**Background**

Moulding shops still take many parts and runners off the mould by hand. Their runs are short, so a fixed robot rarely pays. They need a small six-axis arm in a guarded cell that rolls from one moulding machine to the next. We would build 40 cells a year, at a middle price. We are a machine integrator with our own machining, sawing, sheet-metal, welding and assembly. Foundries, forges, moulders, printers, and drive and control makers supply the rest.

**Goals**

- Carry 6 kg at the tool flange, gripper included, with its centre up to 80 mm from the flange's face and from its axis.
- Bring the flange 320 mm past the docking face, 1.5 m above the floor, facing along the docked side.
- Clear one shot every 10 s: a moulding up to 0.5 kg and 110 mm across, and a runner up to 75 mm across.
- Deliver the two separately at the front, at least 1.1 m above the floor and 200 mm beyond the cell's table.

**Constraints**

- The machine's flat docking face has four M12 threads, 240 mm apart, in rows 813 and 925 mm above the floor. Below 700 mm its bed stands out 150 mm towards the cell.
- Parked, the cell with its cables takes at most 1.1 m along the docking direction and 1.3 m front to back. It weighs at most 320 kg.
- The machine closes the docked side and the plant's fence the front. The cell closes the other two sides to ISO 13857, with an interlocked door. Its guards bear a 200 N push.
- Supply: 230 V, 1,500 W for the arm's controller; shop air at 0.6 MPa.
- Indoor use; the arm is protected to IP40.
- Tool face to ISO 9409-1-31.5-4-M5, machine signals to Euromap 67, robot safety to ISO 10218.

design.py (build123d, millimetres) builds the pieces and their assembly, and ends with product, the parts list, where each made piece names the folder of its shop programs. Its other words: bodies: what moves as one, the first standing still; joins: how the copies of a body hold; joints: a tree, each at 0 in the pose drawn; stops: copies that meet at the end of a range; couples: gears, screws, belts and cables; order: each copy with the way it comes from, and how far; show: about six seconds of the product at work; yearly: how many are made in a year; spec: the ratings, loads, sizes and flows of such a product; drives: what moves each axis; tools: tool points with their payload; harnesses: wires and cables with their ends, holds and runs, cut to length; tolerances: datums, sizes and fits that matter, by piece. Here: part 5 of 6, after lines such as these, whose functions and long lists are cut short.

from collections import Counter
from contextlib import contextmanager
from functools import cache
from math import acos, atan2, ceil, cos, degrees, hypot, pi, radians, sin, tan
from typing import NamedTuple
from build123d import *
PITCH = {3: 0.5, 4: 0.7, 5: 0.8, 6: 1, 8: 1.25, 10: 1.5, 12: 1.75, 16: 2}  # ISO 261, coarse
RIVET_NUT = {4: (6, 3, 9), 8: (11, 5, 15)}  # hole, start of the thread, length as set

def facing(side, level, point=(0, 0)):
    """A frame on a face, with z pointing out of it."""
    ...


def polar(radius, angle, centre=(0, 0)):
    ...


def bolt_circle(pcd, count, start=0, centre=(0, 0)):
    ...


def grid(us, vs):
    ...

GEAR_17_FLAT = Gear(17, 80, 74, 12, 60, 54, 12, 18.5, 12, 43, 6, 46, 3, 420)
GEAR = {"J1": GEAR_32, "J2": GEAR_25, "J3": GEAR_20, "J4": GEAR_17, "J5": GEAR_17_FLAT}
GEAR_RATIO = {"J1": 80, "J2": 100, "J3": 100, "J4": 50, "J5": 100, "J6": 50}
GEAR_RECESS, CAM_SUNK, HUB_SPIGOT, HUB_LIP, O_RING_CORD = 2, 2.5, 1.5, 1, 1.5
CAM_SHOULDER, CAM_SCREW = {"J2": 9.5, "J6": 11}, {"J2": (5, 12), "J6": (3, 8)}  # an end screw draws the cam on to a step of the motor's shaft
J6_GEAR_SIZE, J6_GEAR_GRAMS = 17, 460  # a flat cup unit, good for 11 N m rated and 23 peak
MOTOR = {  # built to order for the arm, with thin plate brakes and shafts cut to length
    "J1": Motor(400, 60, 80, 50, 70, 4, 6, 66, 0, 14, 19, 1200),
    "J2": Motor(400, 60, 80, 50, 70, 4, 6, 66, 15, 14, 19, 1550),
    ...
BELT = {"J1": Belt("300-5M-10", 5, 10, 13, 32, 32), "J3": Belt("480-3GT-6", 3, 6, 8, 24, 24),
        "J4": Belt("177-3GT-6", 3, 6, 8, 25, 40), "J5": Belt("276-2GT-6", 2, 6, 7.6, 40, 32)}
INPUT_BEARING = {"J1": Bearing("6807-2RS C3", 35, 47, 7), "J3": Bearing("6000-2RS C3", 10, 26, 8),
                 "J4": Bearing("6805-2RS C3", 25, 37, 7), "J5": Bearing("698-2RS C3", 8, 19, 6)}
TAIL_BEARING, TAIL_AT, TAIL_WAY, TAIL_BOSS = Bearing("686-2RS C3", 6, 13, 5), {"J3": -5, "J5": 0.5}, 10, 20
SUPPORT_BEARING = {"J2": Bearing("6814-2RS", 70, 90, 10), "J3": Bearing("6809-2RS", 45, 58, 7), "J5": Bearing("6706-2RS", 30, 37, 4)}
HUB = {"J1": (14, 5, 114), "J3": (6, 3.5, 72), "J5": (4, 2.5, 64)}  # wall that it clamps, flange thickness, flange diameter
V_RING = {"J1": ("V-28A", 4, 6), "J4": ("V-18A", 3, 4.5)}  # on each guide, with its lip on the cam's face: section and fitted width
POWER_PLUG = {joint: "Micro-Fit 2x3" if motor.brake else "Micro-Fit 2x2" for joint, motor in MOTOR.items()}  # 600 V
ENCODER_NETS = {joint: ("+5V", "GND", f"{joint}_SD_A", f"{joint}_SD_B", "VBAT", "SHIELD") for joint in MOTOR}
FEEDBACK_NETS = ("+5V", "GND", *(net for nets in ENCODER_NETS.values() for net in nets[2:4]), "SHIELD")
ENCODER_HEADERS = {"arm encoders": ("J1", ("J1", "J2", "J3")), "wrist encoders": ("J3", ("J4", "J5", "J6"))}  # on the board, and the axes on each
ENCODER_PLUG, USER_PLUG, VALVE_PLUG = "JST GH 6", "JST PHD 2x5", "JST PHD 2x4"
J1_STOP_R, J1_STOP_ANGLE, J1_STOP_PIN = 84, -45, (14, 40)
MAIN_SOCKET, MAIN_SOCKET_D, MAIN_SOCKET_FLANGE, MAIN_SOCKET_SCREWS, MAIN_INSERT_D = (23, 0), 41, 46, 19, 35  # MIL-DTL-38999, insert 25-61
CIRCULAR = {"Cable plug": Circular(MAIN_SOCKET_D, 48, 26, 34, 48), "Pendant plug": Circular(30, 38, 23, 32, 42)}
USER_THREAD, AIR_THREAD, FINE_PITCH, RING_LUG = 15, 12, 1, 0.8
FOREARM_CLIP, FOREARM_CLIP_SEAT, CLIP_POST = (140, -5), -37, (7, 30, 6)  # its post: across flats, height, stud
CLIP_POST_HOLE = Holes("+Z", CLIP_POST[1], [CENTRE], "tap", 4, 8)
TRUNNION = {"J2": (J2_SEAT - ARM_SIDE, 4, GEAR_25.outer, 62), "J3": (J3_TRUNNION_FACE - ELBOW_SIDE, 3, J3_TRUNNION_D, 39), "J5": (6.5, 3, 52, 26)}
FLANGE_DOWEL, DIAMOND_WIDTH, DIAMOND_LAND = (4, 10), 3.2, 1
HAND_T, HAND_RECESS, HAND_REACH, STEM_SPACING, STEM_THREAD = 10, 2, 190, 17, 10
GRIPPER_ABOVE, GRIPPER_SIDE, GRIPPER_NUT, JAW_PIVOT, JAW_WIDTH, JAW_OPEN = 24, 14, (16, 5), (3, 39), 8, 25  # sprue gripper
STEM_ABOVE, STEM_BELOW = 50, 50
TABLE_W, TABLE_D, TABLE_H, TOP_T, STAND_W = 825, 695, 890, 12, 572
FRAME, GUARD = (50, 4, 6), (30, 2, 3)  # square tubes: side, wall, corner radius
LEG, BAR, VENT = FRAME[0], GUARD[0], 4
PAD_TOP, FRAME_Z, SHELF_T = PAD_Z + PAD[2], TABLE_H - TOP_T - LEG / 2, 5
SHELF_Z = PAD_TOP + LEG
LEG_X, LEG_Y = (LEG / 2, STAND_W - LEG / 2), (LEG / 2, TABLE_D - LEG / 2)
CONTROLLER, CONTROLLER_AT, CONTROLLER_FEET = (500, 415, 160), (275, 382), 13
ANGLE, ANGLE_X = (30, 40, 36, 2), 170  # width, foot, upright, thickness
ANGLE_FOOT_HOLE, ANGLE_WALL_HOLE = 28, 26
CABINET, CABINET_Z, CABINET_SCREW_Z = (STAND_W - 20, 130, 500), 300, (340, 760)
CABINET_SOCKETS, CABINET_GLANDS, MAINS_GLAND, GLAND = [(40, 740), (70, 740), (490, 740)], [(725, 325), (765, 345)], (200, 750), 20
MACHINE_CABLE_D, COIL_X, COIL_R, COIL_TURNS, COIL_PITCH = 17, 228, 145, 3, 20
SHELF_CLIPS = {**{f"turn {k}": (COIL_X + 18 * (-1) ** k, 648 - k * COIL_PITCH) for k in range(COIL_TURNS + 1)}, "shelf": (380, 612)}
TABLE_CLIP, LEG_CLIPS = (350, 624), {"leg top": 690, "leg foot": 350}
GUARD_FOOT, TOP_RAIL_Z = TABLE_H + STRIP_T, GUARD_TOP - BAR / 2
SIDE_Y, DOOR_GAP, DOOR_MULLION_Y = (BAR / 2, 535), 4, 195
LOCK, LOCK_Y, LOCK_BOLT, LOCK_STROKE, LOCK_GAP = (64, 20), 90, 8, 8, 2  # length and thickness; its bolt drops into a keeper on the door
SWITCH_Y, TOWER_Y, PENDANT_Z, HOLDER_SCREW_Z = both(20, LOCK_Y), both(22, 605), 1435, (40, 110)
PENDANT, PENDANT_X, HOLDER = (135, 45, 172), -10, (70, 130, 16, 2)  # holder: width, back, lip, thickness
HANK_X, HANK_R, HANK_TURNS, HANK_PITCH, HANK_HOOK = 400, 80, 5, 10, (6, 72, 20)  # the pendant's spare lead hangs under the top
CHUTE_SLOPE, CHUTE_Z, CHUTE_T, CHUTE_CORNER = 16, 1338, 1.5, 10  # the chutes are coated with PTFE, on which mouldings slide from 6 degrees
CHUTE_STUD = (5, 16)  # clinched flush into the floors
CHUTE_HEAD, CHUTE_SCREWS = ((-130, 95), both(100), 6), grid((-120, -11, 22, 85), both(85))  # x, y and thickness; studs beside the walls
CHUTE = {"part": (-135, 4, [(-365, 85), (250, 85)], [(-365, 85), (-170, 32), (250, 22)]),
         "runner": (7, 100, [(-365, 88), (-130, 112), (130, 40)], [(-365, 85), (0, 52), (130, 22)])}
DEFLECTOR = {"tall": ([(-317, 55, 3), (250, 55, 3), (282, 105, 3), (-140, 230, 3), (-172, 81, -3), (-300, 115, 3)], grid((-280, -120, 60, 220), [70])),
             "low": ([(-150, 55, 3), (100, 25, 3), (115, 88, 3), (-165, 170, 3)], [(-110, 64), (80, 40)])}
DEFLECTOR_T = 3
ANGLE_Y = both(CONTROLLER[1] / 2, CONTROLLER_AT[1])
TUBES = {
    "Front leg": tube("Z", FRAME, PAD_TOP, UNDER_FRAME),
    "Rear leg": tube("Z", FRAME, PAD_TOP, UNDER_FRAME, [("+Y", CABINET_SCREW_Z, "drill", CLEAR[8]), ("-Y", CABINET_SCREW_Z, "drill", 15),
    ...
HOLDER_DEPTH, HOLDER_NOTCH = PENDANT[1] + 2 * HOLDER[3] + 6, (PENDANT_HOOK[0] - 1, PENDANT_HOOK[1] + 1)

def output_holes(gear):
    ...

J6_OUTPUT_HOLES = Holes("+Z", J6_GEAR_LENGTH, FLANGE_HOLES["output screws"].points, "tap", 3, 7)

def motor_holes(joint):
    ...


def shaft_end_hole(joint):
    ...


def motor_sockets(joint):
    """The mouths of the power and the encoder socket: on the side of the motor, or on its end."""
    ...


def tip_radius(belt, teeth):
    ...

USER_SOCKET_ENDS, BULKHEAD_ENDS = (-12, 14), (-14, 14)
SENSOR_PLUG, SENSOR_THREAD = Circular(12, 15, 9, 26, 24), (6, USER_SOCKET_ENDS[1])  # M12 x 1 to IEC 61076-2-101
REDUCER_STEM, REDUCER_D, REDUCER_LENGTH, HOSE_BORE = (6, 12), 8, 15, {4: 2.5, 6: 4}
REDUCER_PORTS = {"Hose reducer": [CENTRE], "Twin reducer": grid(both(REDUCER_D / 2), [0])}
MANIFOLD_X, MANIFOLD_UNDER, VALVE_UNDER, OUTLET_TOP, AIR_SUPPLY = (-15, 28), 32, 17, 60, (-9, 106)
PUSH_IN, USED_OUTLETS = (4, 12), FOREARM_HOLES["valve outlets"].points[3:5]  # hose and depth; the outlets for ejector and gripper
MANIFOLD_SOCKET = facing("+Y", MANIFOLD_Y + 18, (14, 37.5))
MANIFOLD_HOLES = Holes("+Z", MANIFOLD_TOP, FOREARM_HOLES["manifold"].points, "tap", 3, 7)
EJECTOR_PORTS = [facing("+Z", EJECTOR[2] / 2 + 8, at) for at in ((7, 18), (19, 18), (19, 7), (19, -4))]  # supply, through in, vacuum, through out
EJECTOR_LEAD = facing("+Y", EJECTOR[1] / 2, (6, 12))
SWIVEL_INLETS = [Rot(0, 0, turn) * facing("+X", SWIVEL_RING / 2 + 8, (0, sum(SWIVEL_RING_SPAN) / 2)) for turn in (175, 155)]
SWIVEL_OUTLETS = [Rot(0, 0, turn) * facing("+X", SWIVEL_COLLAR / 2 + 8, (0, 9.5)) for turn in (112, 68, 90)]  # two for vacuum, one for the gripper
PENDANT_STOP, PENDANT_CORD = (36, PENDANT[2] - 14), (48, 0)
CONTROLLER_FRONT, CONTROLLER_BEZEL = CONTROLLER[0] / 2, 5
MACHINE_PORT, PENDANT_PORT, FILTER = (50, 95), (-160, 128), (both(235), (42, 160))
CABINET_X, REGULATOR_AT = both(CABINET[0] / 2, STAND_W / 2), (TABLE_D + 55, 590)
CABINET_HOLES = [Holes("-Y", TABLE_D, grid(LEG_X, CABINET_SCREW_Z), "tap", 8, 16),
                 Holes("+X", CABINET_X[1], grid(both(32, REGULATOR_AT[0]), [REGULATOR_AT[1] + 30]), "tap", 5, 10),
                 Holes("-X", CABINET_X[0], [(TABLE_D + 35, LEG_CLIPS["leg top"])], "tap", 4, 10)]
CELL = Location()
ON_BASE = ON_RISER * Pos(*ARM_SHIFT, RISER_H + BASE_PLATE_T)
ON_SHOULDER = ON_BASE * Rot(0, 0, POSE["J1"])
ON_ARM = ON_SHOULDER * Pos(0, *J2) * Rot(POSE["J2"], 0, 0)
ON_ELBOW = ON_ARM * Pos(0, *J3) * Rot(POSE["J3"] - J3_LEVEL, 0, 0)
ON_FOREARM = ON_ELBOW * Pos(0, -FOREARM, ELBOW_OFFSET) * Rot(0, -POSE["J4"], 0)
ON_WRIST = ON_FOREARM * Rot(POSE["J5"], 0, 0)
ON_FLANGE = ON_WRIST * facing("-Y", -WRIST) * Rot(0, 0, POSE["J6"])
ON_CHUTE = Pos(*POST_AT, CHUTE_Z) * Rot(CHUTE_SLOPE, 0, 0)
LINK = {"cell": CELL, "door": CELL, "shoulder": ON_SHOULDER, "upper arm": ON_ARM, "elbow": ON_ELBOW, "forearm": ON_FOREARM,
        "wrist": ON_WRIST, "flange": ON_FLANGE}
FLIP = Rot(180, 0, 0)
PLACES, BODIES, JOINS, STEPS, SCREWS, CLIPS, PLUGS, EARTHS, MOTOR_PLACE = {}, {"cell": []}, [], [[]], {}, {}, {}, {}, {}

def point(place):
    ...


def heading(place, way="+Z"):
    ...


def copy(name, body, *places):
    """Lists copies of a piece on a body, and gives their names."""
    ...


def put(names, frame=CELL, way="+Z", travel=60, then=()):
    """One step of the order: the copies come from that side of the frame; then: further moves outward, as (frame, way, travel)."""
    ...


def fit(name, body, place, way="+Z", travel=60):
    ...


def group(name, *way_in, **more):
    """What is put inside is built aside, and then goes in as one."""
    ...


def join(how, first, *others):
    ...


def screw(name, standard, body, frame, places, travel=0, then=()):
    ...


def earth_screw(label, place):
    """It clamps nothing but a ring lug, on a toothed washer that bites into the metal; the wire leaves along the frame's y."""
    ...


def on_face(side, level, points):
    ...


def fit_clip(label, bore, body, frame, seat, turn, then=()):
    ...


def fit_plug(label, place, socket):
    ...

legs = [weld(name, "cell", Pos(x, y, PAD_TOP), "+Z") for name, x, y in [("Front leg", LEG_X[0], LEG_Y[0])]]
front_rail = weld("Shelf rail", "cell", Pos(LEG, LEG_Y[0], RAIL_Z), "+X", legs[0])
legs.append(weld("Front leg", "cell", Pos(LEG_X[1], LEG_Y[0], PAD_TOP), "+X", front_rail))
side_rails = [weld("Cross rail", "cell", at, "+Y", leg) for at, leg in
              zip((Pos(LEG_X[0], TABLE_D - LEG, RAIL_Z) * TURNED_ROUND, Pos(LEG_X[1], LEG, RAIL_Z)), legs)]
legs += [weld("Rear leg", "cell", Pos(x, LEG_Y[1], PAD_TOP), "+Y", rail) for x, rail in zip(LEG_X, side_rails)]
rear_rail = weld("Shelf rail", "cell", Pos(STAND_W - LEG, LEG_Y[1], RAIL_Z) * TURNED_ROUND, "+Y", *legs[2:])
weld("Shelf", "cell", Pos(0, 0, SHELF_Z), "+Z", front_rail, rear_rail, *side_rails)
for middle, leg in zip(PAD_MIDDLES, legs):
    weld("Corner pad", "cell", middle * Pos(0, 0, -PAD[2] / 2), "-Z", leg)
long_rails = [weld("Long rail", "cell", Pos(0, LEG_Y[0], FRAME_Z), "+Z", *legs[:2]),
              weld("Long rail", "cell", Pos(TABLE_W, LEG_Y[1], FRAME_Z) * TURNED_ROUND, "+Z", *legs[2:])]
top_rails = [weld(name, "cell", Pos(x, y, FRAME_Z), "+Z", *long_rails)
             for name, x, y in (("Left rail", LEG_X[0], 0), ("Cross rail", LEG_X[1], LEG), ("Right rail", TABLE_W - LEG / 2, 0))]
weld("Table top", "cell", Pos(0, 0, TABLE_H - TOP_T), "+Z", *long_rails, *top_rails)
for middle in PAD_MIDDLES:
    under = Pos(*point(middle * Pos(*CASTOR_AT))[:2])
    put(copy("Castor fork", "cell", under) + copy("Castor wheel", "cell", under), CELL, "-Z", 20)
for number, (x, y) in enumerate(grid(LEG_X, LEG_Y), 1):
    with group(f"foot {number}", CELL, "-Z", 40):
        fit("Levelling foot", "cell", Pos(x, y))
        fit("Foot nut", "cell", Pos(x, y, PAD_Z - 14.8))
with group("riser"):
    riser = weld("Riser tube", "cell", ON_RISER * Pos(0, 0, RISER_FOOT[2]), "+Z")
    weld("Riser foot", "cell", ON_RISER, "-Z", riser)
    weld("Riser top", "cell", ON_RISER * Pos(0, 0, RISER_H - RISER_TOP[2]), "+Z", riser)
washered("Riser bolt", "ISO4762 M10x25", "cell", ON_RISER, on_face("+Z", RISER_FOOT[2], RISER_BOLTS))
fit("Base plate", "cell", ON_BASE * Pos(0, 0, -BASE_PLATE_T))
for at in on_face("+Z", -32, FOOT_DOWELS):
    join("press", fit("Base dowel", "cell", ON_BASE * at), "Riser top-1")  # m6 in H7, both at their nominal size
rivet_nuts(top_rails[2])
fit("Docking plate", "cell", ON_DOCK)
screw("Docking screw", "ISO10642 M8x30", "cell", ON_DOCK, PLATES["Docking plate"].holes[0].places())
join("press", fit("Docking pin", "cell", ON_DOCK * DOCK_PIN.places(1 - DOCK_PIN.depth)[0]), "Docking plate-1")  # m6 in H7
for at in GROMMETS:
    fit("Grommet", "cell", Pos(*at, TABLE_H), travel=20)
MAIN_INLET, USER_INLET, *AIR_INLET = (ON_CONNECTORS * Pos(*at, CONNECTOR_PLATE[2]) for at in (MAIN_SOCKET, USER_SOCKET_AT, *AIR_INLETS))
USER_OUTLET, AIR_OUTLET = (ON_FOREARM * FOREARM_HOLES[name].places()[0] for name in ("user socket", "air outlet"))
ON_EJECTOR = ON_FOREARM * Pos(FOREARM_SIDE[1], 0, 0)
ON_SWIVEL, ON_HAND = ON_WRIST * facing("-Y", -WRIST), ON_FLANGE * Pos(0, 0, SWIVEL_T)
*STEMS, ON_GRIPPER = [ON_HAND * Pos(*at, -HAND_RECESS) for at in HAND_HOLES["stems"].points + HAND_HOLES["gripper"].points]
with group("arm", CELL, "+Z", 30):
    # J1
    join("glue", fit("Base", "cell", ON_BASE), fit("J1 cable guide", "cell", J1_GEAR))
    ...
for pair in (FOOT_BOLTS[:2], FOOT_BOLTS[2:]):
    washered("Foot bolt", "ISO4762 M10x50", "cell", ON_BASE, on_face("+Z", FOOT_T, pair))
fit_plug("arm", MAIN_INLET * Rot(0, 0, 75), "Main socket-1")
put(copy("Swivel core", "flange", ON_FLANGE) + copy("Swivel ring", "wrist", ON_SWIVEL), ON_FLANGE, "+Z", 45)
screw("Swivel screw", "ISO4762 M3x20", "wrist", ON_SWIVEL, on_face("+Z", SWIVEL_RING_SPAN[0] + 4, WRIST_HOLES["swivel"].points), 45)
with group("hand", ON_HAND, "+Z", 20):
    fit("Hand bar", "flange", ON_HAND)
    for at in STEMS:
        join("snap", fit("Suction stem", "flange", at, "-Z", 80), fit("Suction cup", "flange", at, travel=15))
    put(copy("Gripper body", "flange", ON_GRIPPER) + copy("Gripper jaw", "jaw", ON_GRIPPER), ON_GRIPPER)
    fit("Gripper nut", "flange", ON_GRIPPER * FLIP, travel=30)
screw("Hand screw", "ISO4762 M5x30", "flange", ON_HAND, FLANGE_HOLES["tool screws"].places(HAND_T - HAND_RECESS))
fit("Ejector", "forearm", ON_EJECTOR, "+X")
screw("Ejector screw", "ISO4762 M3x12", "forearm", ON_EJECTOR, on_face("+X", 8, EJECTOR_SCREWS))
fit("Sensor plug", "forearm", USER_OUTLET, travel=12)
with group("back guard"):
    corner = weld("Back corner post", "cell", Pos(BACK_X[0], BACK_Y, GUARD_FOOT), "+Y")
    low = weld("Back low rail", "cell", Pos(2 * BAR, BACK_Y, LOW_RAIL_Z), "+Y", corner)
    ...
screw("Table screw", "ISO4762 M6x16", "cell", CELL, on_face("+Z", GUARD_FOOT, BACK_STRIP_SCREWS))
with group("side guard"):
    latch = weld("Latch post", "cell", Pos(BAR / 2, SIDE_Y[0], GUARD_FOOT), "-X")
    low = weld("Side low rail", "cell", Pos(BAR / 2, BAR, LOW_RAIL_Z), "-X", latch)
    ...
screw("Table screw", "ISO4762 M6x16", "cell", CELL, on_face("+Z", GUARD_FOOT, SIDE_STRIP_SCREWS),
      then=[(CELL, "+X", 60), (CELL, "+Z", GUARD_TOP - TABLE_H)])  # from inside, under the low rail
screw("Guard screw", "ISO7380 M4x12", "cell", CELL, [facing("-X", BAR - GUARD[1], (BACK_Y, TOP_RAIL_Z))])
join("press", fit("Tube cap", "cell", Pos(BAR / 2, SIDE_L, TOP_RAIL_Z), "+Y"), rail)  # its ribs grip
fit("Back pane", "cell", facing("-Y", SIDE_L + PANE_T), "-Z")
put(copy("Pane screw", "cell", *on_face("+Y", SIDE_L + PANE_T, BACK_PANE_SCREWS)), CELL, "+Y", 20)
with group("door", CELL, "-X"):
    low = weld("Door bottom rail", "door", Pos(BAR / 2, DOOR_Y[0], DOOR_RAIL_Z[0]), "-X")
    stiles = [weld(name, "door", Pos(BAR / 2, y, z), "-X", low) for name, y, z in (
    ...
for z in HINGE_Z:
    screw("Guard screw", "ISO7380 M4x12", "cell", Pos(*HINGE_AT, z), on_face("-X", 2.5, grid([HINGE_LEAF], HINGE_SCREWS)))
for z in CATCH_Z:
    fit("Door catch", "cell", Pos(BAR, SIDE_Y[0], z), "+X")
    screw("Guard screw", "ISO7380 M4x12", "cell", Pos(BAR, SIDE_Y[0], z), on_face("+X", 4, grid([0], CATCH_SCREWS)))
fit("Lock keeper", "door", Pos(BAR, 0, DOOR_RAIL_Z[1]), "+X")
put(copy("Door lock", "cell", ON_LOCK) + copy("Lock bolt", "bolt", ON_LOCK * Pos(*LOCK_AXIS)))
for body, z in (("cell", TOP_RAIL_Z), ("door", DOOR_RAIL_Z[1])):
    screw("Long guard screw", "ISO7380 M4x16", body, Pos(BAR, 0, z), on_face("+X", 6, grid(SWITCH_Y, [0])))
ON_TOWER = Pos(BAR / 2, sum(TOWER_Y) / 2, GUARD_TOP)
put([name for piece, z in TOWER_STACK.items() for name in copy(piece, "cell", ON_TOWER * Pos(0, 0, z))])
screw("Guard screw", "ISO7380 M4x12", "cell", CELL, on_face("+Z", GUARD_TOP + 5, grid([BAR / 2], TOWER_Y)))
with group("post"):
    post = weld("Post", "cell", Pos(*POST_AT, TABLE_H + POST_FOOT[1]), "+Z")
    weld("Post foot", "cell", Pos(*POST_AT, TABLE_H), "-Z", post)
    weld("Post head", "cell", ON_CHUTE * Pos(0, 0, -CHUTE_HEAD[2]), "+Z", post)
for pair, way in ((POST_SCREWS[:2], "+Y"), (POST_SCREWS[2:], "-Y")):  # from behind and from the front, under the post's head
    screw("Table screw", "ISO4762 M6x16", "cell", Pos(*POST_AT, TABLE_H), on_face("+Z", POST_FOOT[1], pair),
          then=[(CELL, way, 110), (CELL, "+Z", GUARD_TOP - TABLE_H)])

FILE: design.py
for name, size, shift in (("part", "tall", CHUTE_T), ("runner", "low", -DEFLECTOR_T)):
    wall, screws = CHUTE[name][0] + min(0, shift), DEFLECTOR[size][1]
    with group(f"{name} chute", ON_CHUTE, "+Z", 240):
        trough = fit(f"{name.capitalize()} chute", "cell", ON_CHUTE)
        for at in on_face("-Z", CHUTE_T, [(x, y) for x, y in CHUTE_SCREWS if CHUTE[name][0] < x < CHUTE[name][1]]):
            join("press", fit("Chute stud", "cell", ON_CHUTE * at, "-Z", 20), trough)
        fit(f"{size.capitalize()} deflector", "cell", ON_CHUTE * facing("+X", CHUTE[name][0] + shift), "+Y", 100)
        screw("Guard screw", "ISO7380 M4x12", "cell", ON_CHUTE, on_face("-X", wall, screws))
        put(copy("Deflector nut", "cell", *(ON_CHUTE * at for at in on_face("+X", wall + CHUTE_T + DEFLECTOR_T, screws))), ON_CHUTE, "+X", 12)
put(copy("Chute nut", "cell", *(ON_CHUTE * at for at in on_face("-Z", -CHUTE_HEAD[2], CHUTE_SCREWS))), ON_CHUTE, "-Z", 12)

# ---- cabinet, controller and pendant
fit_clip("table", MACHINE_CABLE_D, "cell", CELL, facing("+Z", TABLE_H, TABLE_CLIP), 90)
for label, at in SHELF_CLIPS.items():
    fit_clip(label, MACHINE_CABLE_D, "cell", CELL, facing("+Z", SHELF_Z + SHELF_T, at), 90)

for label, level in LEG_CLIPS.items():
    fit_clip(label, 8, "cell", CELL, facing("-X", STAND_W - LEG, (LEG_Y[1], level)), 180)
ON_HOOK = facing("-Y", TABLE_D - LEG, (HANK_X, FRAME_Z))
put(copy("Cable hook", "cell", ON_HOOK), ON_HOOK, "+Z", 12, then=[(CELL, "-Z", 100), (CELL, "-Y", TABLE_D)])
fit("Cabinet", "cell", CELL, "+Y")
screw("Cabinet screw", "ISO4762 M8x16", "cell", CELL, CABINET_HOLES[0].places(FRAME[1]), LEG + 20)
earth_screw("cabinet", CABINET_HOLES[2].places()[0])
earth_screw("frame", facing("-X", 0, (LEG_Y[1], LEG_CLIPS["leg top"])))
ON_REGULATOR = Pos(CABINET_X[1], *REGULATOR_AT)
put(copy("Regulator", "cell", ON_REGULATOR) + copy("Shut off knob", "cell", ON_REGULATOR * facing("-Y", -38, (30, 0))), CELL, "+X")
screw("Bracket screw", "ISO7380 M5x8", "cell", CELL, CABINET_HOLES[1].places(2))
ON_CONTROLLER = Pos(*CONTROLLER_AT, SHELF_Z + SHELF_T)
ANGLES = [Pos(ANGLE_X, y, SHELF_Z + SHELF_T) * Rot(0, 0, turn) for y, turn in zip(ANGLE_Y, (0, 180))]
with group("controller", CELL, "-X", 600):
    put(copy("Controller", "cell", ON_CONTROLLER) + copy("Air filter", "cell", ON_CONTROLLER))
    for at in ANGLES:
        fit("Controller angle", "cell", at, "-Y")
        screw("Bracket screw", "ISO7380 M5x8", "cell", at, [facing("-Y", -ANGLE[3], (0, ANGLE_WALL_HOLE))])
screw("Bracket screw", "ISO7380 M5x8", "cell", CELL, [at * Pos(0, -ANGLE_FOOT_HOLE, ANGLE[3]) for at in ANGLES])
fit("Pendant holder", "cell", Pos(PENDANT_X, 0, PENDANT_Z), "-Y")
screw("Guard screw", "ISO7380 M4x12", "cell", Pos(0, 0, PENDANT_Z), on_face("-Y", -HOLDER[3], grid([BAR / 2], HOLDER_SCREW_Z)))
ON_PENDANT = Pos(PENDANT_X, -HOLDER_DEPTH / 2 - 1, PENDANT_Z + HOLDER[3])
put(copy("Pendant", "cell", ON_PENDANT) + copy("Pendant screen", "cell", ON_PENDANT)
    + copy("Stop button", "cell", ON_PENDANT * facing("-Y", -PENDANT[1] / 2, PENDANT_STOP)), CELL, "+Z", 20, then=[(CELL, "-Y", 80)])
join("rests", "Pendant-1", "Pendant holder-1")
for label, port, turn in (("machine", MACHINE_PORT, -15), ("pendant", PENDANT_PORT, -40)):
    fit_plug(label, ON_CONTROLLER * facing("+X", CONTROLLER_FRONT, port) * Rot(0, 0, turn), "Controller-1")


# ================================================================ wiring
# Supply rails
#   230 V, 10 A   mains > cabinet (main switch, 10 A breaker) > power cord > controller
#   200 V, 3 ph   six servo drives in the controller > machine cable > main socket > U, V, W and PE of each motor
#   24 V, 3 A     controller > brake outputs of J2 to J6; six valve outputs; pendant
#   24 V, 1 A     cabinet > signal tower; safety relay and door lock; vacuum switch, by user wires 1, 3 and 4
#   5 V, 0.7 A    controller > encoder board > six encoders, each on an RS-485 pair of its own that drive and encoder terminate;
#                 the screens are earthed at the controller, and a 3.6 V cell on the board keeps the turn counts;
#                 each encoder's own capacitor keeps its count for an hour while a loom is unplugged
#   0.5 MPa       shop air > regulator > base > valve 1 > ejector > rotary joint > two suction cups,
#                 and > valve 2 > rotary joint > sprue gripper; the other outlets are plugged
# Earth: mains > cabinet > table frame, and > controller > machine cable > base casting and each motor.
# Stop circuit: the pendant's button and, by the cabinet's safety relay, the door lock and the moulding machine's stop each open two
# channels at the controller. The drives brake all axes at peak torque (0.25 s from full speed), then are cut, and the brakes fall in;
# without power, relays short the windings. Two more channels hand the pendant's stop on to the moulding machine, which gets
# ARM_CLEAR only with PART_HELD. The moulding machine and the plant's fence close the open sides.
# A spring keeps the door bolted. The safety relay feeds the lock's solenoid only 1 s after it has stopped the arm, and lets the arm
# start only with the door shut and the bolt home.
# The arm has four looms of loose torsion-rated wires in greased sleeves, with plug pairs under the left shoulder cover, the tail cover
# and the forearm's cable cover. With the pairs next to it parted, the J1 or J4 belt comes off over the end of its loom.

MOTOR_WIRE = {"J1": ("AWG20", 2.4), "J2": ("AWG20", 2.4), "J3": ("AWG22", 1.5), "J4": ("AWG24", 0.9), "J5": ("AWG24", 0.9), "J6": ("AWG24", 0.6)}
PHASES = {"U": "red", "V": "white", "W": "black", "PE": "green-yellow"}
COLOURS = ("red", "black", "blue", "white", "orange", "yellow", "green", "violet", "grey", "brown")


def via(frame, *spots):
    return [point(frame * Pos(p)) for p in spots]


def end(on, by, place, **more):
    return {"on": on, "by": by, "at": point(place), "out": heading(place), "row": heading(place, "+X"), **more}


def plug_end(label):
    plug, place, socket = PLUGS[label]
    size = CIRCULAR[plug.rsplit("-", 1)[0]]
    kind, contacts = ("M23 12", {}) if label == "pendant" else ("M40 61", {"amps": 7.5, "mm2": 0.6})  # size 20 contacts in a shell of 41
    return end(socket, kind, place * facing("+X", size.tail, (0, size.axis)), drawn=plug, **contacts)


def earth_end(label):
    stud, place = EARTHS[label]
    return {"on": stud, "by": "ring M4", "at": point(place), "out": heading(place, "+Y"), "row": heading(place)}


def clipped(*labels):
    return {label: {"by": CLIPS[label][0], "at": point(CLIPS[label][1]), "along": heading(CLIPS[label][1], "+Y")} for label in labels}


def tied(to, frame, at, way):
    return {"tie": to, "at": point(frame * Pos(at)), "along": heading(frame, way)}


def cable(kind, d, start, finish, nets, amps, first_pins=(1, 1), colours=COLOURS):
    return {"kind": kind, "d": d, "from": start, "to": finish,
            "cores": [[net, *(str(pin + k) for pin in first_pins), colours[k % len(colours)], amps] for k, net in enumerate(nets)]}


def hose(d, colour, start, finish):
    return {"kind": f"{colour} PU hose {d}x{HOSE_BORE[d]}", "d": d, "from": start, "to": finish}


# the main socket's pins in their order: net, far end, wire, amps; its size 20 contacts take AWG24 to AWG20
MAIN_PINS = []
for joint, (gauge, amps) in MOTOR_WIRE.items():
    MAIN_PINS += [("PE" if phase == "PE" else f"{joint}_{phase}", f"{joint} power.{pin}", f"{gauge} flex PTFE 600 V {colour}", amps * (phase != "PE"))
                  for pin, (phase, colour) in enumerate(PHASES.items(), 1)]
    if MOTOR[joint].brake:
        MAIN_PINS += [(f"{joint}_BRAKE_{pole}", f"{joint} power.{pin}", "AWG24 flex PTFE yellow", 0.3) for pin, pole in ((5, "A"), (6, "B"))]
MAIN_PINS += [(f"VALVE_{pin}", f"valves.{pin}", "AWG24 flex PTFE violet", 0.02) for pin in range(1, 7)] + [("VALVE_COMMON", "valves.7", "AWG24 flex PTFE grey", 0.06)]
MAIN_PINS += [("PE", "earth.1", "AWG20 PTFE 600 V green-yellow", 0)]
USER_WIRES = [[f"USER_{pin}", f"user inlet.{pin}", f"user outlet.{pin}", f"AWG26 flex PTFE {colour}", 1] for pin, colour in enumerate(COLOURS, 1)]
MACHINE_CORES = [(net, amps) for net, _, _, amps in MAIN_PINS] + [(net, 0.4 if net in ("+5V", "GND") else 0.03) for net in FEEDBACK_NETS]
SOLDER_CUPS = [at for pcd, count in ((28, 24), (21, 18), (14, 12), (7, 6), (0, 1)) for at in bolt_circle(pcd, count)]


def sleeved(*run):
    return {"via": list(run), "cover": "sleeve"}


def motor_runs(joint, hold, frame, power, encoder):
    """The two branches to a motor, each as its free length and the places that it is led through."""
    runs = [[hold, length, *via(frame, *spots), f"{joint} {name}"] for name, (length, *spots) in (("power", power), ("encoder", encoder))]
    return [sleeved(*runs[0]), runs[1]]


def reducer_ends(label, piece):
    name, number = piece.rsplit("-", 1)
    return {f"{label} {k}": end(piece, "fitting", PLACES[name][int(number) - 1] * Pos(*at, REDUCER_LENGTH)) for k, at in enumerate(REDUCER_PORTS[name], 1)}


def motor_ends(*joints, **more):
    return {f"{j} {name}": end(f"{j} encoder-1", plug, MOTOR_PLACE[j] * socket, keyed=f"label {j}", **more) for j in joints
            for name, plug, socket in zip(("power", "encoder"), (POWER_PLUG[j], ENCODER_PLUG), motor_sockets(j))}


BASE_LOOM = {
    "name": "Base loom", "after": "Cable clip 13-1",
    "ends": {
        "main": end("Contact insert-1", "solder", MAIN_INLET * facing("-Z", -8),
                    pins={str(k + 1): point(MAIN_INLET * Pos(*SOLDER_CUPS[k], -8)) for k in range(len(MACHINE_CORES))}),
        "earth": earth_end("base"), "feedback": {"board": "Encoder board-1", "ref": "J2"},
        **{name: {"board": "Encoder board-1", "ref": ref, "keyed": f"label {name}"} for name, (ref, _) in ENCODER_HEADERS.items()},
        "user inlet": end("User socket-2", USER_PLUG, USER_INLET * facing("-Z", USER_SOCKET_ENDS[0])),
        **reducer_ends("valve inlet", "Hose reducer-1"), **reducer_ends("air inlet", "Twin reducer-2"), **motor_ends("J1")},
    "holds": clipped("base", "rib"),
    "runs": [
        sleeved("main", 142, *via(ON_BASE, (40, 100, 34), (28, 68, 20)), "base"),
        ["main", 140, *via(ON_BASE, (46, 104, 40), (52, 80, 22), (36, 58, 24)), "earth"],
        sleeved("user inlet", 135, *via(ON_BASE, (0, 100, 12), (6, 66, 12)), "base"),
        ["valve inlet 1", 126, *via(ON_BASE, (-46, 92, 42), (-30, 68, 28)), "base"],
        ["air inlet 1", 124, *via(ON_BASE, (-26, 92, 40), (-16, 76, 16)), "base"],
        ["air inlet 2", 122, *via(ON_BASE, (4, 92, 46), (18, 74, 28)), "base"],
        ["arm encoders", 185, *via(ON_BASE, (-52, -4, 22), (-46, 56, 12), (-18, 72, 14)), "base"],
        ["wrist encoders", 150, *via(ON_BASE, (-55, 18, 22), (-44, 58, 16), (-18, 70, 16)), "base"],
        ["main", 205, *via(ON_BASE, (8, 92, 30), (-34, 82, 14), (-52, 48, 27)), "feedback"],
        sleeved("base", 400, *via(ON_BASE, (0, 6, 35), (0, 0, 60), (0, 0, 170)),
                *via(ON_SHOULDER, (-8, -5, 206), (-34, -22, 220), (-62, -40, 204), (-68, -49, 170)), "rib"),
        *motor_runs("J1", "rib", ON_SHOULDER, (222, (-66, -44, 118), (-64, -24, 112), (-58, 16, 124), (-54, 60, 152), (-44, 76, 192)),
                    (205, (-65, -43, 120), (-61, -24, 117), (-54, 12, 130), (-52, 48, 156), (-42, 63, 192)))]}
ARM_LOOM = {
    "name": "Arm loom", "after": "Cable clip 13-2", "ends": motor_ends("J2", "J3", "J4"),
    "holds": clipped("shoulder", "upper arm", "elbow in"),
    "runs": [
        sleeved("shoulder", 275, *via(ON_SHOULDER, (-97, -48, 298), (-92, -66, 322), (-70, -75, 337)),
                *via(ON_ARM, (-48, 0, 24), (-46, 0, 55), (-60, 0, 95)), "upper arm"),
        *motor_runs("J2", "upper arm", ON_ARM, (200, (-64, -6, 158), (-64, -22, 150), (-60, -20, 98), (-42, -24, 62), (-32, -38, 30)),
                    (215, (-64, -8, 166), (-64, -30, 156), (-60, -20, 96), (-42, -20, 64), (-32, -32, 38))),
        *motor_runs("J3", "upper arm", ON_ARM, (150, (-58, -6, 158), (-58, -22, 150), (-57, -24, 105), (-38, -26, 84)),
                    (170, (-58, -8, 166), (-58, -32, 156), (-57, -26, 106), (-40, -26, 92))),
        sleeved("upper arm", 335, *via(ON_ARM, (-61, 0, 190), (-74, 0, 232), (-70, 0, 262), (-48, 0, 274)),
                *via(ON_ELBOW, (-10, 18, 0), (8, 48, 20), (20, 54, 50)), "elbow in"),
        *motor_runs("J4", "elbow in", ON_ELBOW, (135, (27, 56, 108), (28, 70, 84), (14, 68, 54), (-8, 50, 46)),
                    (140, (24, 58, 112), (24, 76, 92), (12, 72, 66), (-8, 52, 59)))]}
FOREARM_LOOM = {
    "name": "Forearm loom", "after": "Twin reducer-1",
    "ends": {"user outlet": end("User socket-1", USER_PLUG, USER_OUTLET * facing("-Z", USER_SOCKET_ENDS[0]), after="User socket-1"),
             "valve air": end("Valve manifold-1", "fitting", ON_FOREARM * facing("-Z", MANIFOLD_UNDER, AIR_SUPPLY), after="Manifold screw-2"),
             "valves": end("Valve manifold-1", VALVE_PLUG, ON_FOREARM * MANIFOLD_SOCKET, after="Manifold screw-2"),
             **reducer_ends("air outlet", "Twin reducer-1"), **motor_ends("J5", after="@J5 motor")},
    "holds": clipped("elbow out", "forearm"),
    "runs": [
        # a free loop in the tail winds and unwinds with J4, and then the loom lies on the axis from the tail to the forearm
        sleeved("elbow out", 415, *via(ON_ELBOW, (-25, 42, 60), (-26, 52, 40), (-22, 70, 36), (-14, 90, 52), (-5, 90, 78), (0, 64, 90), (0, 0, 90), (0, -50, 90)),
                *via(ON_FOREARM, (0, 180, 0)), "forearm"),
        sleeved("forearm", 50, *via(ON_FOREARM, (-12, 122, 14)), "user outlet"),
        ["forearm", 67, *via(ON_FOREARM, (-12, 114, 3), (-24, 100, 7)), "air outlet 1"],
        ["forearm", 63, *via(ON_FOREARM, (-8, 112, 3), (-17, 100, 6)), "air outlet 2"],
        ["forearm", 53, *via(ON_FOREARM, (-7, 114, 12)), "valve air"],
        sleeved("forearm", 60, *via(ON_FOREARM, (8, 126, 14), (14, 130, 30)), "valves"),
        *motor_runs("J5", "forearm", ON_FOREARM, (55, (8, 122, 9), (22, 110, 12)), (75, (2, 112, 8), (12, 96, 11)))]}
WRIST_LOOM = {
    "name": "Wrist loom", "after": "Cable clip 5-1", "ends": motor_ends("J6"),
    "holds": clipped("cheek") | {"wrist": tied("J6 encoder-1", ON_WRIST, (19.4, 29, -2), "+Y")},
    "runs": [sleeved("cheek", 122, *via(ON_FOREARM, (45.5, 28, 0), (44, 4, 0)), *via(ON_WRIST, (33, -4, 0), (22, 8, 0)), "wrist"),
             *motor_runs("J6", "wrist", ON_WRIST, (46, (18, 46, -3), (8, 52, -5)), (50, (19, 46, -1), (8, 52, 4)))]}
LOOMS = [loom | {"wires": [], "cables": []} for loom in (BASE_LOOM, ARM_LOOM, FOREARM_LOOM, WRIST_LOOM)]

# where one loom meets the next: the clips before and after, and the way in which the pairs lie
PARTINGS = {"shoulder": ("rib", "shoulder", "+Z"), "elbow": ("elbow in", "elbow out", "-X"), "forearm": ("forearm", "cheek", "-Y")}
# each pair's housing, its place, and the free lengths before and after it; two hoses meet in a straight push-in union
PAIRS = {
    "shoulder": {"arm power": ("Micro-Fit 2x6", (-82, 34, 170), 150, 102), "wrist power": ("Micro-Fit 2x9", (-82, 18, 170), 130, 90),
                 "signals": ("DF11 2x9", (-82, 4, 170), 120, 88), "encoders": ("DF11 2x15", (-82, -8, 170), 110, 86),
                 **{f"air {k + 1}": ("fitting", (x, -22, 170), 103 + 5 * k, 92) for k, x in enumerate((-75, -85, -95))}},
    "elbow": {"wrist power": ("Micro-Fit 2x6", (0, 20, 127), 64, 64), "signals": ("DF11 2x9", (0, 19, 112), 62, 62),
              "encoders": ("DF11 2x6", (0, 0, 128), 78, 78),
              **{f"air {k + 1}": ("fitting", (0, y, z), length, length) for k, (y, z, length) in enumerate(((1, 113, 90), (-11, 111, 100), (-15, 123, 105)))}},
    "forearm": {"wrist power": ("Micro-Fit 2x3", (42, 104, -5), 66, 31), "encoders": ("DF11 2x3", (43, 102, 6), 72, 32)}}


def leads(body, x, y, z):
    """The places that the branches to a pair and on from it are led through."""
    return {"shoulder": ([(-68, -44, 118), (x, y - 12, 116), (x, y, 140)], [(x, y, z + 25), (-89, -6, 230)]),
            "elbow": ([(24, 37, 114), (32, y + 12, z), (22, y, z)], [(-22, y, z), (-32, y + 12, z), (-24, 37, 114)]),
            "forearm": ([(12, 125, z / 2 + 3), (36, 126, z)], [])}[body]


for inner, outer, (body, (before, after, way)) in zip(LOOMS, LOOMS[1:], PARTINGS.items()):
    for pair, (housing, at, *lengths) in PAIRS[body].items():
        name, place, (to, onward) = f"{body} {pair}", LINK[body] * Pos(at) * facing(way, 0), leads(body, *at)
        for loom, mate, mouth in ((inner, outer, place * FLIP), (outer, inner, place)):
            loom["ends"][name] = {"by": housing, "mates": f"{mate['name']}.{name}", "body": body, "at": point(mouth), "out": heading(mouth), "row": heading(mouth, "+X")}
        for loom, run in ((inner, [before, lengths[0], *via(LINK[body], *to), name]), (outer, [name, lengths[1], *via(LINK[body], *onward), after])):
            loom["runs"].append(run if housing == "fitting" else sleeved(*run))
PINS_TAKEN = Counter()


def stages(pair, start, finish, ways=1):
    """Follows a line from the base out, over the next free pins of each pair: it gives each loom passed, and there both ends with their first pins."""
    for loom, body in zip(LOOMS, (*PARTINGS, None)):
        if finish[0] in loom["ends"]:
            yield loom, start, finish
            return
        ahead = f"{body} {pair}", PINS_TAKEN[body, pair] + 1
        PINS_TAKEN[body, pair] += ways
        yield loom, start, ahead
        start = ahead


for net, start, finish, wire, amps in [[net, f"main.{pin}", *rest] for pin, (net, *rest) in enumerate(MAIN_PINS, 1)] + USER_WIRES:
    pair = "arm power" if finish.startswith(("J2", "J3")) else "wrist power" if "power" in finish else "signals"
    for loom, *ends in stages(pair, start.split("."), finish.split(".")):
        loom["wires"].append([net, *(f"{name}.{pin}" for name, pin in ends), wire, amps])
# the last core of each screened cable is its drain wire
LOOMS[0]["cables"].append(cable(f"{len(FEEDBACK_NETS)}x0.22 screened twisted-pair cable", 5.6, "main", "feedback", FEEDBACK_NETS, 0.4, (len(MAIN_PINS) + 1, 1)))
for header, (_, joints) in ENCODER_HEADERS.items():
    for k, (joint, nets) in enumerate((joint, ENCODER_NETS[joint]) for joint in joints):
        for loom, *ends in stages("encoders", (header, len(nets) * k + 1), (f"{joint} encoder", 1), len(nets)):
            names, pins = zip(*ends)
            section, d = (0.05, 2) if loom is LOOMS[-1] else (0.08, 2.5)  # the finer one bears the tight bend in J5
            loom["cables"].append(cable(f"{len(nets)}x{section} screened twisted-pair robot cable", d, *names, nets, 0.06, pins))
for k, (colour, start, finish) in enumerate((("blue", "valve inlet 1", "valve air"), *(("black", f"air inlet {n}", f"air outlet {n}") for n in (1, 2))), 1):
    for loom, *ends in stages(f"air {k}", (start, 1), (finish, 1)):
        loom["cables"].append(hose(4, colour, *(name for name, _ in ends)))


def hose_line(name, colour, start, finish, length, *spots, d=4):
    """One hose between two push-in fittings, each given as its copy and its mouth."""
    return {"name": name, "ends": {"in": end(start[0], "fitting", start[1]), "out": end(finish[0], "fitting", finish[1])},
            "runs": [["in", length, *spots, "out"]], "cables": [hose(d, colour, "in", "out")]}


HOSES = [
    hose_line("Air supply", "black", ("Regulator-1", ON_REGULATOR * facing("+Y", 55, (30, 0))), ("Air bulkhead-2", AIR_INLET[0] * Pos(0, 0, BULKHEAD_ENDS[1])),
              720, *via(CELL, (592, 840, 630), (580, 780, 800), (530, 690, 940), (520, 648, 1020), (520, 662, 1160)), d=6),
    hose_line("Ejector hose", "black", ("Valve manifold-1", ON_FOREARM * facing("+Z", OUTLET_TOP, USED_OUTLETS[0])),
              ("Ejector-1", ON_EJECTOR * EJECTOR_PORTS[0]), 120, *via(ON_FOREARM, (32, 56, 78))),
    hose_line("Gripper feed", "blue", ("Valve manifold-1", ON_FOREARM * facing("+Z", OUTLET_TOP, USED_OUTLETS[1])),
              ("Ejector-1", ON_EJECTOR * EJECTOR_PORTS[1]), 142, *via(ON_FOREARM, (46, 66, 80))),
    hose_line("Gripper hose", "blue", ("Swivel core-1", ON_FLANGE * SWIVEL_OUTLETS[2]), ("Gripper body-1", ON_GRIPPER * facing("-Z", -GRIPPER_ABOVE)),
              130, *via(ON_GRIPPER, (0, -62, -16), (0, -22, -42)))]
for k, colour in enumerate(("black", "blue")):
    HOSES += [hose_line(f"Wrist hose {k + 1}", colour, ("Ejector-1", ON_EJECTOR * EJECTOR_PORTS[k + 2]), ("Swivel ring-1", ON_SWIVEL * SWIVEL_INLETS[k]),
                        385 - 15 * k, *via(ON_FOREARM, (60, -5, 85), (10, -25, 112), (-50, -55, 60), (-72, -50, -35))),
              hose_line(f"Cup hose {k + 1}", "black", ("Swivel core-1", ON_FLANGE * SWIVEL_OUTLETS[k]),
                        (f"Suction stem-{k + 1}", STEMS[k] * facing("-Z", -STEM_ABOVE)), 205, *via(STEMS[k], (0, -80, -25), (0, -25, -72)))]

COIL = [[f"turn {k}", round(2 * pi * COIL_R), *via(CLIPS[f"turn {k}"][1], *((-COIL_PITCH * a / 360, *polar(COIL_R, -90 - a, (0, COIL_R))) for a in range(45, 360, 45))),
         f"turn {k + 1}"] for k in range(COIL_TURNS)]
MACHINE_CABLE = {
    "name": "Machine cable",
    "ends": {"arm": plug_end("arm"), "controller": plug_end("machine")},
    "holds": clipped("table", *SHELF_CLIPS),
    "runs": [["arm", 440, *via(CELL, (600, 638, 1050), (570, 636, 940)), "table"],
             ["table", 1098, *via(CELL, (250, 610, 900), (195, 535, 912), (165, 480, 884), (120, 470, 760), (80, 600, 520), (80, 668, 300), (140, 668, 190)), "turn 0"],
             *COIL, [f"turn {COIL_TURNS}", 175, "shelf"],
             ["shelf", 304, *via(CELL, (466, 626, 163), (532, 599, 186), (558, 535, 214)), "controller"]],
    # a composite cable: each encoder's pair is twisted, and lies in a screen apart from the motor cores
    "cables": [{"kind": f"{len(MACHINE_CORES)}x0.25 screened twisted-pair cable", "d": MACHINE_CABLE_D, "from": "arm", "to": "controller",
                "cores": [[net, str(pin), str(pin), ("green-yellow" if net == "PE" else "black") + " 0.5 mm2" * (amps > 1 or net in ("PE", "+5V", "GND")), amps]
                          for pin, (net, amps) in enumerate(MACHINE_CORES, 1)]}]}

STOP_NETS = ("STOP_1", "STOP_1_BACK", "STOP_2", "STOP_2_BACK")
# nothing holds the lead before the rear leg: taken off its hook, the hank runs up through the grommet, and the pendant goes 3 m
HANK = via(ON_HOOK, *((*polar(HANK_R, 90 - a, (0, 8 - HANK_R)), HANK_PITCH * (HANK_TURNS + 1 - a / 360)) for a in range(0, 360 * HANK_TURNS + 1, 45)))
PENDANT_CABLE = {
    "name": "Pendant cable",
    "ends": {"pendant": end("Pendant-1", "lead", ON_PENDANT * facing("-Z", -30, PENDANT_CORD)), "controller": plug_end("pendant")},
    "holds": clipped(*LEG_CLIPS),
    "runs": [["pendant", 3980, *via(CELL, (24, -18, 1340), (8, -6, 1250), (8, -6, 1060), (28, -8, 975), (52, 25, 912), (82, 92, 910), (105, 140, 884),
                                    (150, 300, 800), (260, 540, 800)), *HANK, *via(CELL, (490, 634, 800)), "leg top"],
             ["leg top", 341, "leg foot"],
             ["leg foot", 700, *via(CELL, (535, 622, 265), (630, 540, 180), (660, 440, 100), (640, 353, 81), (590, 295, 190)), "controller"]],
    "cables": [cable("12x0.25 screened cable", 8, "pendant", "controller",
                     ("+24V", "0V", "TX_A", "TX_B", "RX_A", "RX_B", "ENABLE_1", "ENABLE_2", *STOP_NETS), 0.3)]}

TIE_PITCH = 140
GUARD_CABLES = {
    "name": "Guard cables",
    "ends": {"switch": end("Door lock-1", "lead", facing("+Y", LOCK_Y + LOCK[0] / 2, (BAR + 5, TOP_RAIL_Z))),
             "tower": end("Tower pole-1", "lead", ON_TOWER * facing("+Y", 11.5, (0, 18))),
             **{name: end("Cabinet-1", plug, facing("+Z", CABINET_Z + CABINET[2] + 12, at))
                for name, plug, at in zip(("relay", "lamps"), ("M12 8", "M12 5"), CABINET_SOCKETS)}},
    "holds": {**{f"rail {k + 1}": tied("Side top rail-1", CELL, (BAR + 2.7, 200 + k * TIE_PITCH, TOP_RAIL_Z), "+Y") for k in range(3)},
              **{f"post {k + 1}": tied("Hinge post-1", CELL, (BAR / 2, SIDE_Y[1] + BAR / 2 + 4.9, 1700 - 2.5 * k * TIE_PITCH), "-Z") for k in range(3)}},
    "runs": [["switch", 78, "rail 1", TIE_PITCH, "rail 2", TIE_PITCH, "rail 3", 135, *via(CELL, (33, 545, 1770)), "post 1"],
             ["tower", 205, *via(CELL, (28, 646, 1820), (40, 630, 1785), (24, 575, 1748)), "post 1"],
             ["post 1", 2.5 * TIE_PITCH, "post 2", 2.5 * TIE_PITCH, "post 3"],
             ["post 3", 290, *via(CELL, (14, 610, 925), (18, 700, 915)), "relay"], ["post 3", 305, *via(CELL, (18, 610, 932), (26, 705, 920)), "lamps"]],
    # each channel runs through a door contact and a bolt contact in series
    "cables": [cable("8x0.14 cable", 5, "switch", "relay", ("DOOR_1", "DOOR_1_BACK", "DOOR_2", "DOOR_2_BACK", "+24V", "SHUT", "0V", "UNLOCK"), 0.2),
               cable("4x0.25 cable", 4.4, "tower", "lamps", ("RED", "AMBER", "0V", "GREEN"), 0.1, colours=("brown", "white", "blue", "black"))]}

MAINS = dict(nets=("L", "N", "PE"), amps=7, colours=("brown", "blue", "green-yellow"))


def controller_link(name, plug, port, gland, bulge, length, line):
    """A cable from a gland in the cabinet's left side to the back of the controller."""
    y, z = CONTROLLER_AT[1] + port[0], SHELF_Z + SHELF_T + port[1]
    return {"name": name, "cables": [line],
            "ends": {"cabinet": end("Cabinet-1", "lead", facing("-X", CABINET_X[0] - GLAND, gland)),
                     "controller": end("Controller-1", plug, ON_CONTROLLER * facing("-X", -CONTROLLER_FRONT, port))},
            "runs": [["cabinet", length, *via(CELL, (bulge, gland[0] - 60, gland[1]), (bulge - 15, y + 60, z)), "controller"]]}


SENSOR_PINS = (("+24V", "1", "brown"), ("0V", "3", "blue"), ("PART_HELD", "4", "black"))  # IEC 60947-5-2, in an A-coded M12 to IEC 61076-2-101


def sensor_line(name, start, finish, length, *spots):
    return {"name": name, "ends": {"in": start, "out": finish}, "runs": [["in", length, *spots, "out"]],
            "cables": [{"kind": "3x0.14 cable", "d": 3.5, "from": "in", "to": "out", "cores": [[net, pin, pin, colour, 0.05] for net, pin, colour in SENSOR_PINS]}]}


USER_MOUTH = Pos(0, 0, USER_SOCKET_ENDS[1]) * Rot(0, 0, 90)
SIGNAL_NETS = ("+24V", "0V", "START", "MOULD_OPEN", "MOULD_SHUT", "ARM_CLEAR", "FAULT", "PART_HELD", "MAY_EJECT", "MAY_RETRACT", "EJECTED", "RETRACTED",
               *(f"{source}_{net}" for source in ("DOOR", "PRESS", "ROBOT") for net in STOP_NETS))

HARNESSES = [
    *LOOMS, *HOSES, MACHINE_CABLE, PENDANT_CABLE, GUARD_CABLES,
    controller_link("Power cord", "C13", (150, 110), CABINET_GLANDS[0], -55, 265, cable("3x1.5 cable", 8, "cabinet", "controller", **MAINS)),
    controller_link("Signal cable", "D-sub 25", (60, 140), CABINET_GLANDS[1], -85, 430,
                    cable(f"{len(SIGNAL_NETS)}x0.14 screened cable", 8.5, "cabinet", "controller", SIGNAL_NETS, 0.1)),
    sensor_line("Vacuum switch lead", end("Ejector-1", "lead", ON_EJECTOR * EJECTOR_LEAD),
                end("User socket-1", "M12 17", USER_OUTLET * facing("+X", SENSOR_PLUG.tail, (0, SENSOR_PLUG.axis)), drawn="Sensor plug-1"),
                180, *via(ON_FOREARM, (60, 80, 22), (56, 116, 56))),
    sensor_line("Sensor cable", end("User socket-2", "M12 17", USER_INLET * USER_MOUTH, exit=heading(CELL, "-X")),
                end("Cabinet-1", "M12 4", facing("+Z", CABINET_Z + CABINET[2] + 12, CABINET_SOCKETS[2])),
                395, *via(CELL, (490, 650, 1150), (488, 645, 1010), (490, 715, 925))),
    {"name": "Frame earth", "ends": {label: earth_end(label) for label in ("cabinet", "frame")},
     "runs": [["cabinet", 125, *via(CELL, (-4, TABLE_D + 5, 632)), "frame"]], "wires": [["PE", "cabinet.1", "frame.1", "4 mm2 green-yellow"]]},
    {"name": "Mains lead", "cables": [cable("3x1.5 cable", 8, "cabinet", "mains", **MAINS)],
     "runs": [["cabinet", 470, *via(CELL, (215, 760, 70), (310, 790, 6)), "mains"]],
     "ends": {"cabinet": end("Cabinet-1", "lead", facing("-Z", CABINET_Z - GLAND, MAINS_GLAND)),
              "mains": {"by": "open", "at": [440, 800, 4.5], "out": [-1, 0, 0]}}}]  # it goes on to the plant's socket


# ================================================================ pieces, joints and drives

CREAM, GREY, TABLE_PAINT, YELLOW, BLACK = "#d9d8bf paint", "#8f929c paint", "#d6d5cb paint", "#e2bc08 paint", "#16181a paint"
# the foundry hardens the aluminium castings to T6 before they are cut
STEEL, CAST, STAINLESS, SHEET_ALUMINIUM = "mild steel S235", "aluminium A356", "stainless steel 304", "aluminium 5052-H32"


def made(names, material, finish):
    return {name: {"folder": name.lower().replace(" ", "_"), "material": material, "finish": finish} for name in names}


def bought(text, finish, grams, *threads, material="steel"):
    return {"bought": text, "finish": finish, "material": material, "grams": round(grams, 1), **({"threads": list(threads)} if threads else {})}


def thread(d, start, end, pitch=None, male=True):
    return {"male": male, "d": d, "pitch": pitch or PITCH[d], "from": list(start), "to": list(end)}


def tapped(*sets):
    return [thread(h.d, point(at), point(at * Pos(0, 0, -h.depth)), male=False) for h in sets for at in h.places()]


def motor_pieces(joint):
    motor = MOTOR[joint]
    text = (f"AC servomotor 200 V {motor.watts} W, 6500 rpm at most, short {motor.frame} mm frame, shaft {motor.shaft} x {motor.reach} to order, "
            "with oil seal, absolute encoder with hold-up capacitor" + " and thin 24 V brake" * bool(motor.brake))
    grams = motor.grams / (1.25 if motor.brake else 1)
    pieces = {f"{joint} motor": bought(text, "black paint", 0.34 * grams, *(tapped(motor_holes(joint)) if joint == "J3" else []), material="aluminium"),
              f"{joint} stator": bought(text, "copper", 0.36 * grams),
              f"{joint} rotor": bought(text, "steel", 0.23 * grams, *(tapped(shaft_end_hole(joint)) if joint in CAM_SCREW else [])),
              f"{joint} encoder": bought(text, "#7a1c18 plastic", 0.07 * grams, material="plastic")}
    return pieces | ({f"{joint} brake": bought(text, "blackened steel", 0.25 * grams)} if motor.brake else {})


def gear_pieces(joint):
    gear = GEAR.get(joint)
    kind = {None: "flat cup", GEAR_17_FLAT: "flat hat"}.get(gear, "hat")
    text = f"strain wave reducer size {gear.size if gear else J6_GEAR_SIZE}, {GEAR_RATIO[joint]}:1, {kind} type with sealed crossed-roller bearing"
    grams, shares = (gear.grams, (0.48, 0.42, 0.1)) if gear else (J6_GEAR_GRAMS, (0.32, 0.53, 0.15))  # a cup unit's housing is its circular spline
    flex, ring, cam = (grams * share for share in shares)
    return {f"{joint} flexspline": bought(text, "steel", flex, *([] if gear else tapped(J6_OUTPUT_HOLES))),
            f"{joint} circular spline": bought(text, "blackened steel", ring, *(tapped(output_holes(gear)) if gear else [])),
            f"{joint} wave generator": bought(text, "steel", cam)}


def belt_pieces(joint):
    belt, pieces = BELT[joint], {}
    for role, teeth, bore in (("motor", belt.motor_teeth, MOTOR[joint].shaft), ("input", belt.input_teeth, INPUT_BEARING[joint].bore)):
        tip = tip_radius(belt, teeth)
        pieces[f"{joint} {role} pulley"] = bought(f"timing pulley {teeth} teeth, pitch {belt.pitch}, bore {bore}" + ", flanged" * (role == "motor"), "aluminium",
                                                  0.0027 * pi * (tip ** 2 - bore ** 2 / 4) * belt.pulley,
                                                  thread(4, (tip, 0, belt.pulley / 2), (bore / 2, 0, belt.pulley / 2), male=False), material="aluminium")
    return pieces | {f"{joint} belt": bought(f"timing belt {belt.name}", "black rubber", belt.width, material="rubber")}


def bearing_pieces(name, bearing):
    text = f"ball bearing {bearing.name}, {bearing.bore} x {bearing.outer} x {bearing.width}"
    grams = 0.0042 * (bearing.outer ** 2 - bearing.bore ** 2) * bearing.width
    return {f"{name} inner ring": bought(text, "steel", 0.45 * grams), f"{name} outer ring": bought(text, "steel", 0.55 * grams)}


CLIP_BORES = sorted(int(name.split()[-1]) for name in PLACES if name.startswith("Cable clip"))
VALVES, TOWER = "valve manifold with three 5/2 double-solenoid valves 24 V 0.4 W", "LED signal tower 24 V 3 W, three tiers, on pole"
TEACH, CASTOR, HINGE = "teach pendant with touch screen, enabling switch and emergency stop", "machine castor 50 mm, stem M16, 250 kg", "butt hinge 50 x 48"
CONTROL = ("six-axis robot controller 230 V 1500 W with servo drives, dynamic braking, 24 V supply, two-channel category 1 stop "
           "and safety-rated position and speed monitoring, PL d")
DOOR_LOCK = "guard-locking safety switch 24 V 5 W, ISO 14119, 1000 N, spring-locked, released by solenoid, door and bolt monitored"
SPRUE_GRIPPER = "pneumatic sprue gripper, single-acting cylinder 10 mm, shank M10x1"
AIR_UNIT, INLET = "filter regulator with gauge and shut-off valve, 0.5 MPa", "circular flange socket MIL-DTL-38999 25-61, 61 poles, 600 V 7.5 A"
PIECES = {
    **made(["Base"], "cast iron", GREY),
    **made(["Shoulder", "Upper arm", "Elbow", "Forearm", "Wrist housing", "Right shoulder cover", "Left shoulder cover"], CAST, CREAM),
    **made(["Arm belt cover", "Arm cable cover", "Tail cover", "Forearm cable cover", "Forearm belt cover", "Wrist cap"], "PA12", CREAM),
    **made([f"{j} hub" for j in HUB] + [f"{j} trunnion" for j in TRUNNION] + [f"{j} input shaft" for j in BELT], "steel C45", "blackened steel"),
    **made(["J1 stop dog", "J3 stop"], "alloy steel 42CrMo4", "blackened steel"),  # from bar that is sold quenched and tempered
    **made(["J1 cable guide", "J4 cable guide", "J2 motor ring"], "aluminium 6061-T6", "aluminium"),
    **made(["Tool flange"], STAINLESS, "stainless steel"),
    **made(["Hand bar"], "aluminium 6061-T6", "aluminium"),
    **made(["J1 motor plate", "J4 motor plate", "J5 motor plate", "J2 gear cap", "J1 stop keeper", "Controller angle", "Pendant holder"], STEEL, "zinc steel"),
    **made(["Connector plate", "Battery hatch"], STEEL, GREY),
    **made(["Base plate"], "aluminium 6061-T6", GREY),
    **made(["Deck lid", "Root lid", "Fork lid", "Elbow cap"], SHEET_ALUMINIUM, CREAM),
    **made(["Encoder board"], "FR4", "green"),
    **made(["J1 buffer", "J2 buffer", "J3 buffer", "J3 groove buffer"], "rubber", "black rubber"),  # polyurethane, 90 Shore A
    **made([n for n, t in TUBES.items() if t.section == FRAME] + ["Table top", "Shelf", "Corner pad", "Docking plate"], STEEL, TABLE_PAINT),
    **made(["Riser tube", "Riser foot", "Riser top"], STEEL, BLACK),
    **made([n for n, t in TUBES.items() if t.section == GUARD] + ["Side strip", "Back strip", "Back infill", "Side infill", "Corner infill"], STEEL, YELLOW),
    **made(["Back pane", "Door pane"], "PC", "clear"),
    **made(["Post", "Post foot", "Post head"], STAINLESS, "stainless steel"),
    **made(["Part chute", "Runner chute"], STAINLESS, "#2c3a26 paint"),
    **made(["Tall deflector", "Low deflector"], "PP", "#eef0f2 plastic"),
    **{name: {"bought": standard} for name, standard in SCREWS.items()},
    "Foot nut": {"bought": "ISO4032 M16"}, "Deflector nut": {"bought": "ISO10511 M4"}, "Base dowel": {"bought": "ISO2338 6x40"},
    "Docking pin": {"bought": "ISO2338 6x40"}, "Chute stud": {"bought": "STUD M{}x{}".format(*CHUTE_STUD)}, "Chute nut": {"bought": "ISO7040 M5"},
    "Tool pin": {"bought": "ISO2338 5x28"}, "Board standoff": {"bought": "STANDOFF M3x6"}, "Insert": {"bought": "INSERT M3x4"},
    "J1 stop pin": bought("grooved stop pin, ISO 8741, {} x {}".format(*J1_STOP_PIN), "steel", 48),
    "Flange dowel": bought("hardened diamond locating pin, {} m6 x {}".format(*FLANGE_DOWEL), "steel", 0.8),
    "M10 washer": {"bought": "ISO7089 M10"},
    **{f"M{d} washer": bought(f"thick washer DIN 7349 M{d}", "zinc steel", grams) for d, grams in ((3, 0.4), (4, 1.2), (5, 2.4))},
    **{f"{j} shaft seal": bought(f"V-ring seal {name}, FKM", "black rubber", section / 2, material="rubber") for j, (name, section, _) in V_RING.items()},
    "Clip post": bought(f"hexagon spacer M4 x {CLIP_POST[1]}, male and female", "zinc steel", 10, thread(4, (0, 0, 0), (0, 0, -CLIP_POST[2])), *tapped(CLIP_POST_HOLE)),
    "Lock washer": bought("toothed lock washer DIN 6798 M4", "zinc steel", 0.1),
    **{f"M{d} rivet nut": bought(f"blind rivet nut M{d}, small countersunk head", "zinc steel", 0.006 * (hole ** 2 - d ** 2) * length,
                                 thread(d, (0, 0, -start), (0, 0, -length), male=False)) | {"set": True} for d, (hole, start, length) in RIVET_NUT.items()},
    **{f"O ring {g.size}": {"bought": f"ORING {g.inner + 3}x{O_RING_CORD}"} for g in GEAR.values()},
    **{name: piece for j in MOTOR for name, piece in (motor_pieces(j) | gear_pieces(j)).items()},
    **{name: piece for j in BELT for name, piece in (belt_pieces(j) | bearing_pieces(f"{j} input", INPUT_BEARING[j])).items()},
    **{name: piece for j, bearing in SUPPORT_BEARING.items() for name, piece in bearing_pieces(f"{j} support", bearing).items()},
    **bearing_pieces("Tail bearing", TAIL_BEARING),
    **{f"Cable clip {bore}": bought(f"nylon P-clip {bore} mm", "white plastic", 1, material="nylon") for bore in CLIP_BORES},
    "Main socket": bought(INLET, "aluminium", 16, thread(MAIN_SOCKET_D, (0, 0, 7), (0, 0, 18), 1.5), material="aluminium"),
    "Contact insert": bought(INLET, "black plastic", 30, material="plastic"),
    **{name: bought(f"angled circular plug {kind}", "dark grey paint", grams, thread(CIRCULAR[name].shell, (0, 0, 7), (0, 0, 18), 1.5, False), material="aluminium")
       for name, kind, grams in (("Cable plug", "MIL-DTL-38999 25-61, 61 poles, 600 V 7.5 A", 160), ("Pendant plug", "M30, 12 poles, 250 V 7.5 A", 120))},
    "User socket": bought("M12 panel socket, 17 poles, 30 V 1.5 A", "chrome", 20, thread(USER_THREAD, (0, 0, 0), (0, 0, USER_SOCKET_ENDS[0]), FINE_PITCH),
                          thread(SENSOR_PLUG.shell, *((0, 0, z) for z in SENSOR_THREAD), FINE_PITCH, False), material="brass"),
    "Sensor plug": bought("angled M12 plug, 17 poles, 30 V 1.5 A", "black plastic", 12,
                          thread(SENSOR_PLUG.shell, *((0, 0, z) for z in SENSOR_THREAD), FINE_PITCH), material="brass"),
    # the one that feeds the valves steps down to a 4 mm hose
    "Hose reducer": bought("push-in reducer, 6 mm stem to 4 mm hose", "black plastic", 2, material="plastic"),
    "Twin reducer": bought("push-in Y reducer, 6 mm stem to two 4 mm hoses", "black plastic", 3, material="plastic"),
    "Air bulkhead": bought("push-in bulkhead fitting M12x1, 6 mm", "chrome", 12, thread(AIR_THREAD, (0, 0, 0), (0, 0, BULKHEAD_ENDS[0]), FINE_PITCH), material="brass"),
    "Valve manifold": bought(VALVES, "aluminium", 60, *tapped(MANIFOLD_HOLES), material="aluminium"),
    "Valve": bought(VALVES, "white plastic", 25, material="plastic"),
    "Blanking plug": bought("push-in blanking plug 4 mm", "black plastic", 0.3, material="plastic"),
    "Ejector": bought("vacuum ejector with vacuum switch 24 V, gauge, silencer and a through port", "#26324a plastic", 70, material="plastic"),
    **{name: bought("rotary air joint, two passages, ISO 9409-1-31.5", "aluminium", 60, material="aluminium") for name in ("Swivel core", "Swivel ring")},
    "Suction stem": bought("suction cup holder M10x1", "chrome", 35, thread(STEM_THREAD, (0, 0, 0), (0, 0, 26), FINE_PITCH), material="brass"),
    "Suction cup": bought("flat suction cup 16 mm", "black rubber", 1, material="rubber"),
    "Gripper body": bought(SPRUE_GRIPPER, "aluminium", 22, thread(STEM_THREAD, (0, 0, HAND_T), (0, 0, -10), FINE_PITCH), material="aluminium"),
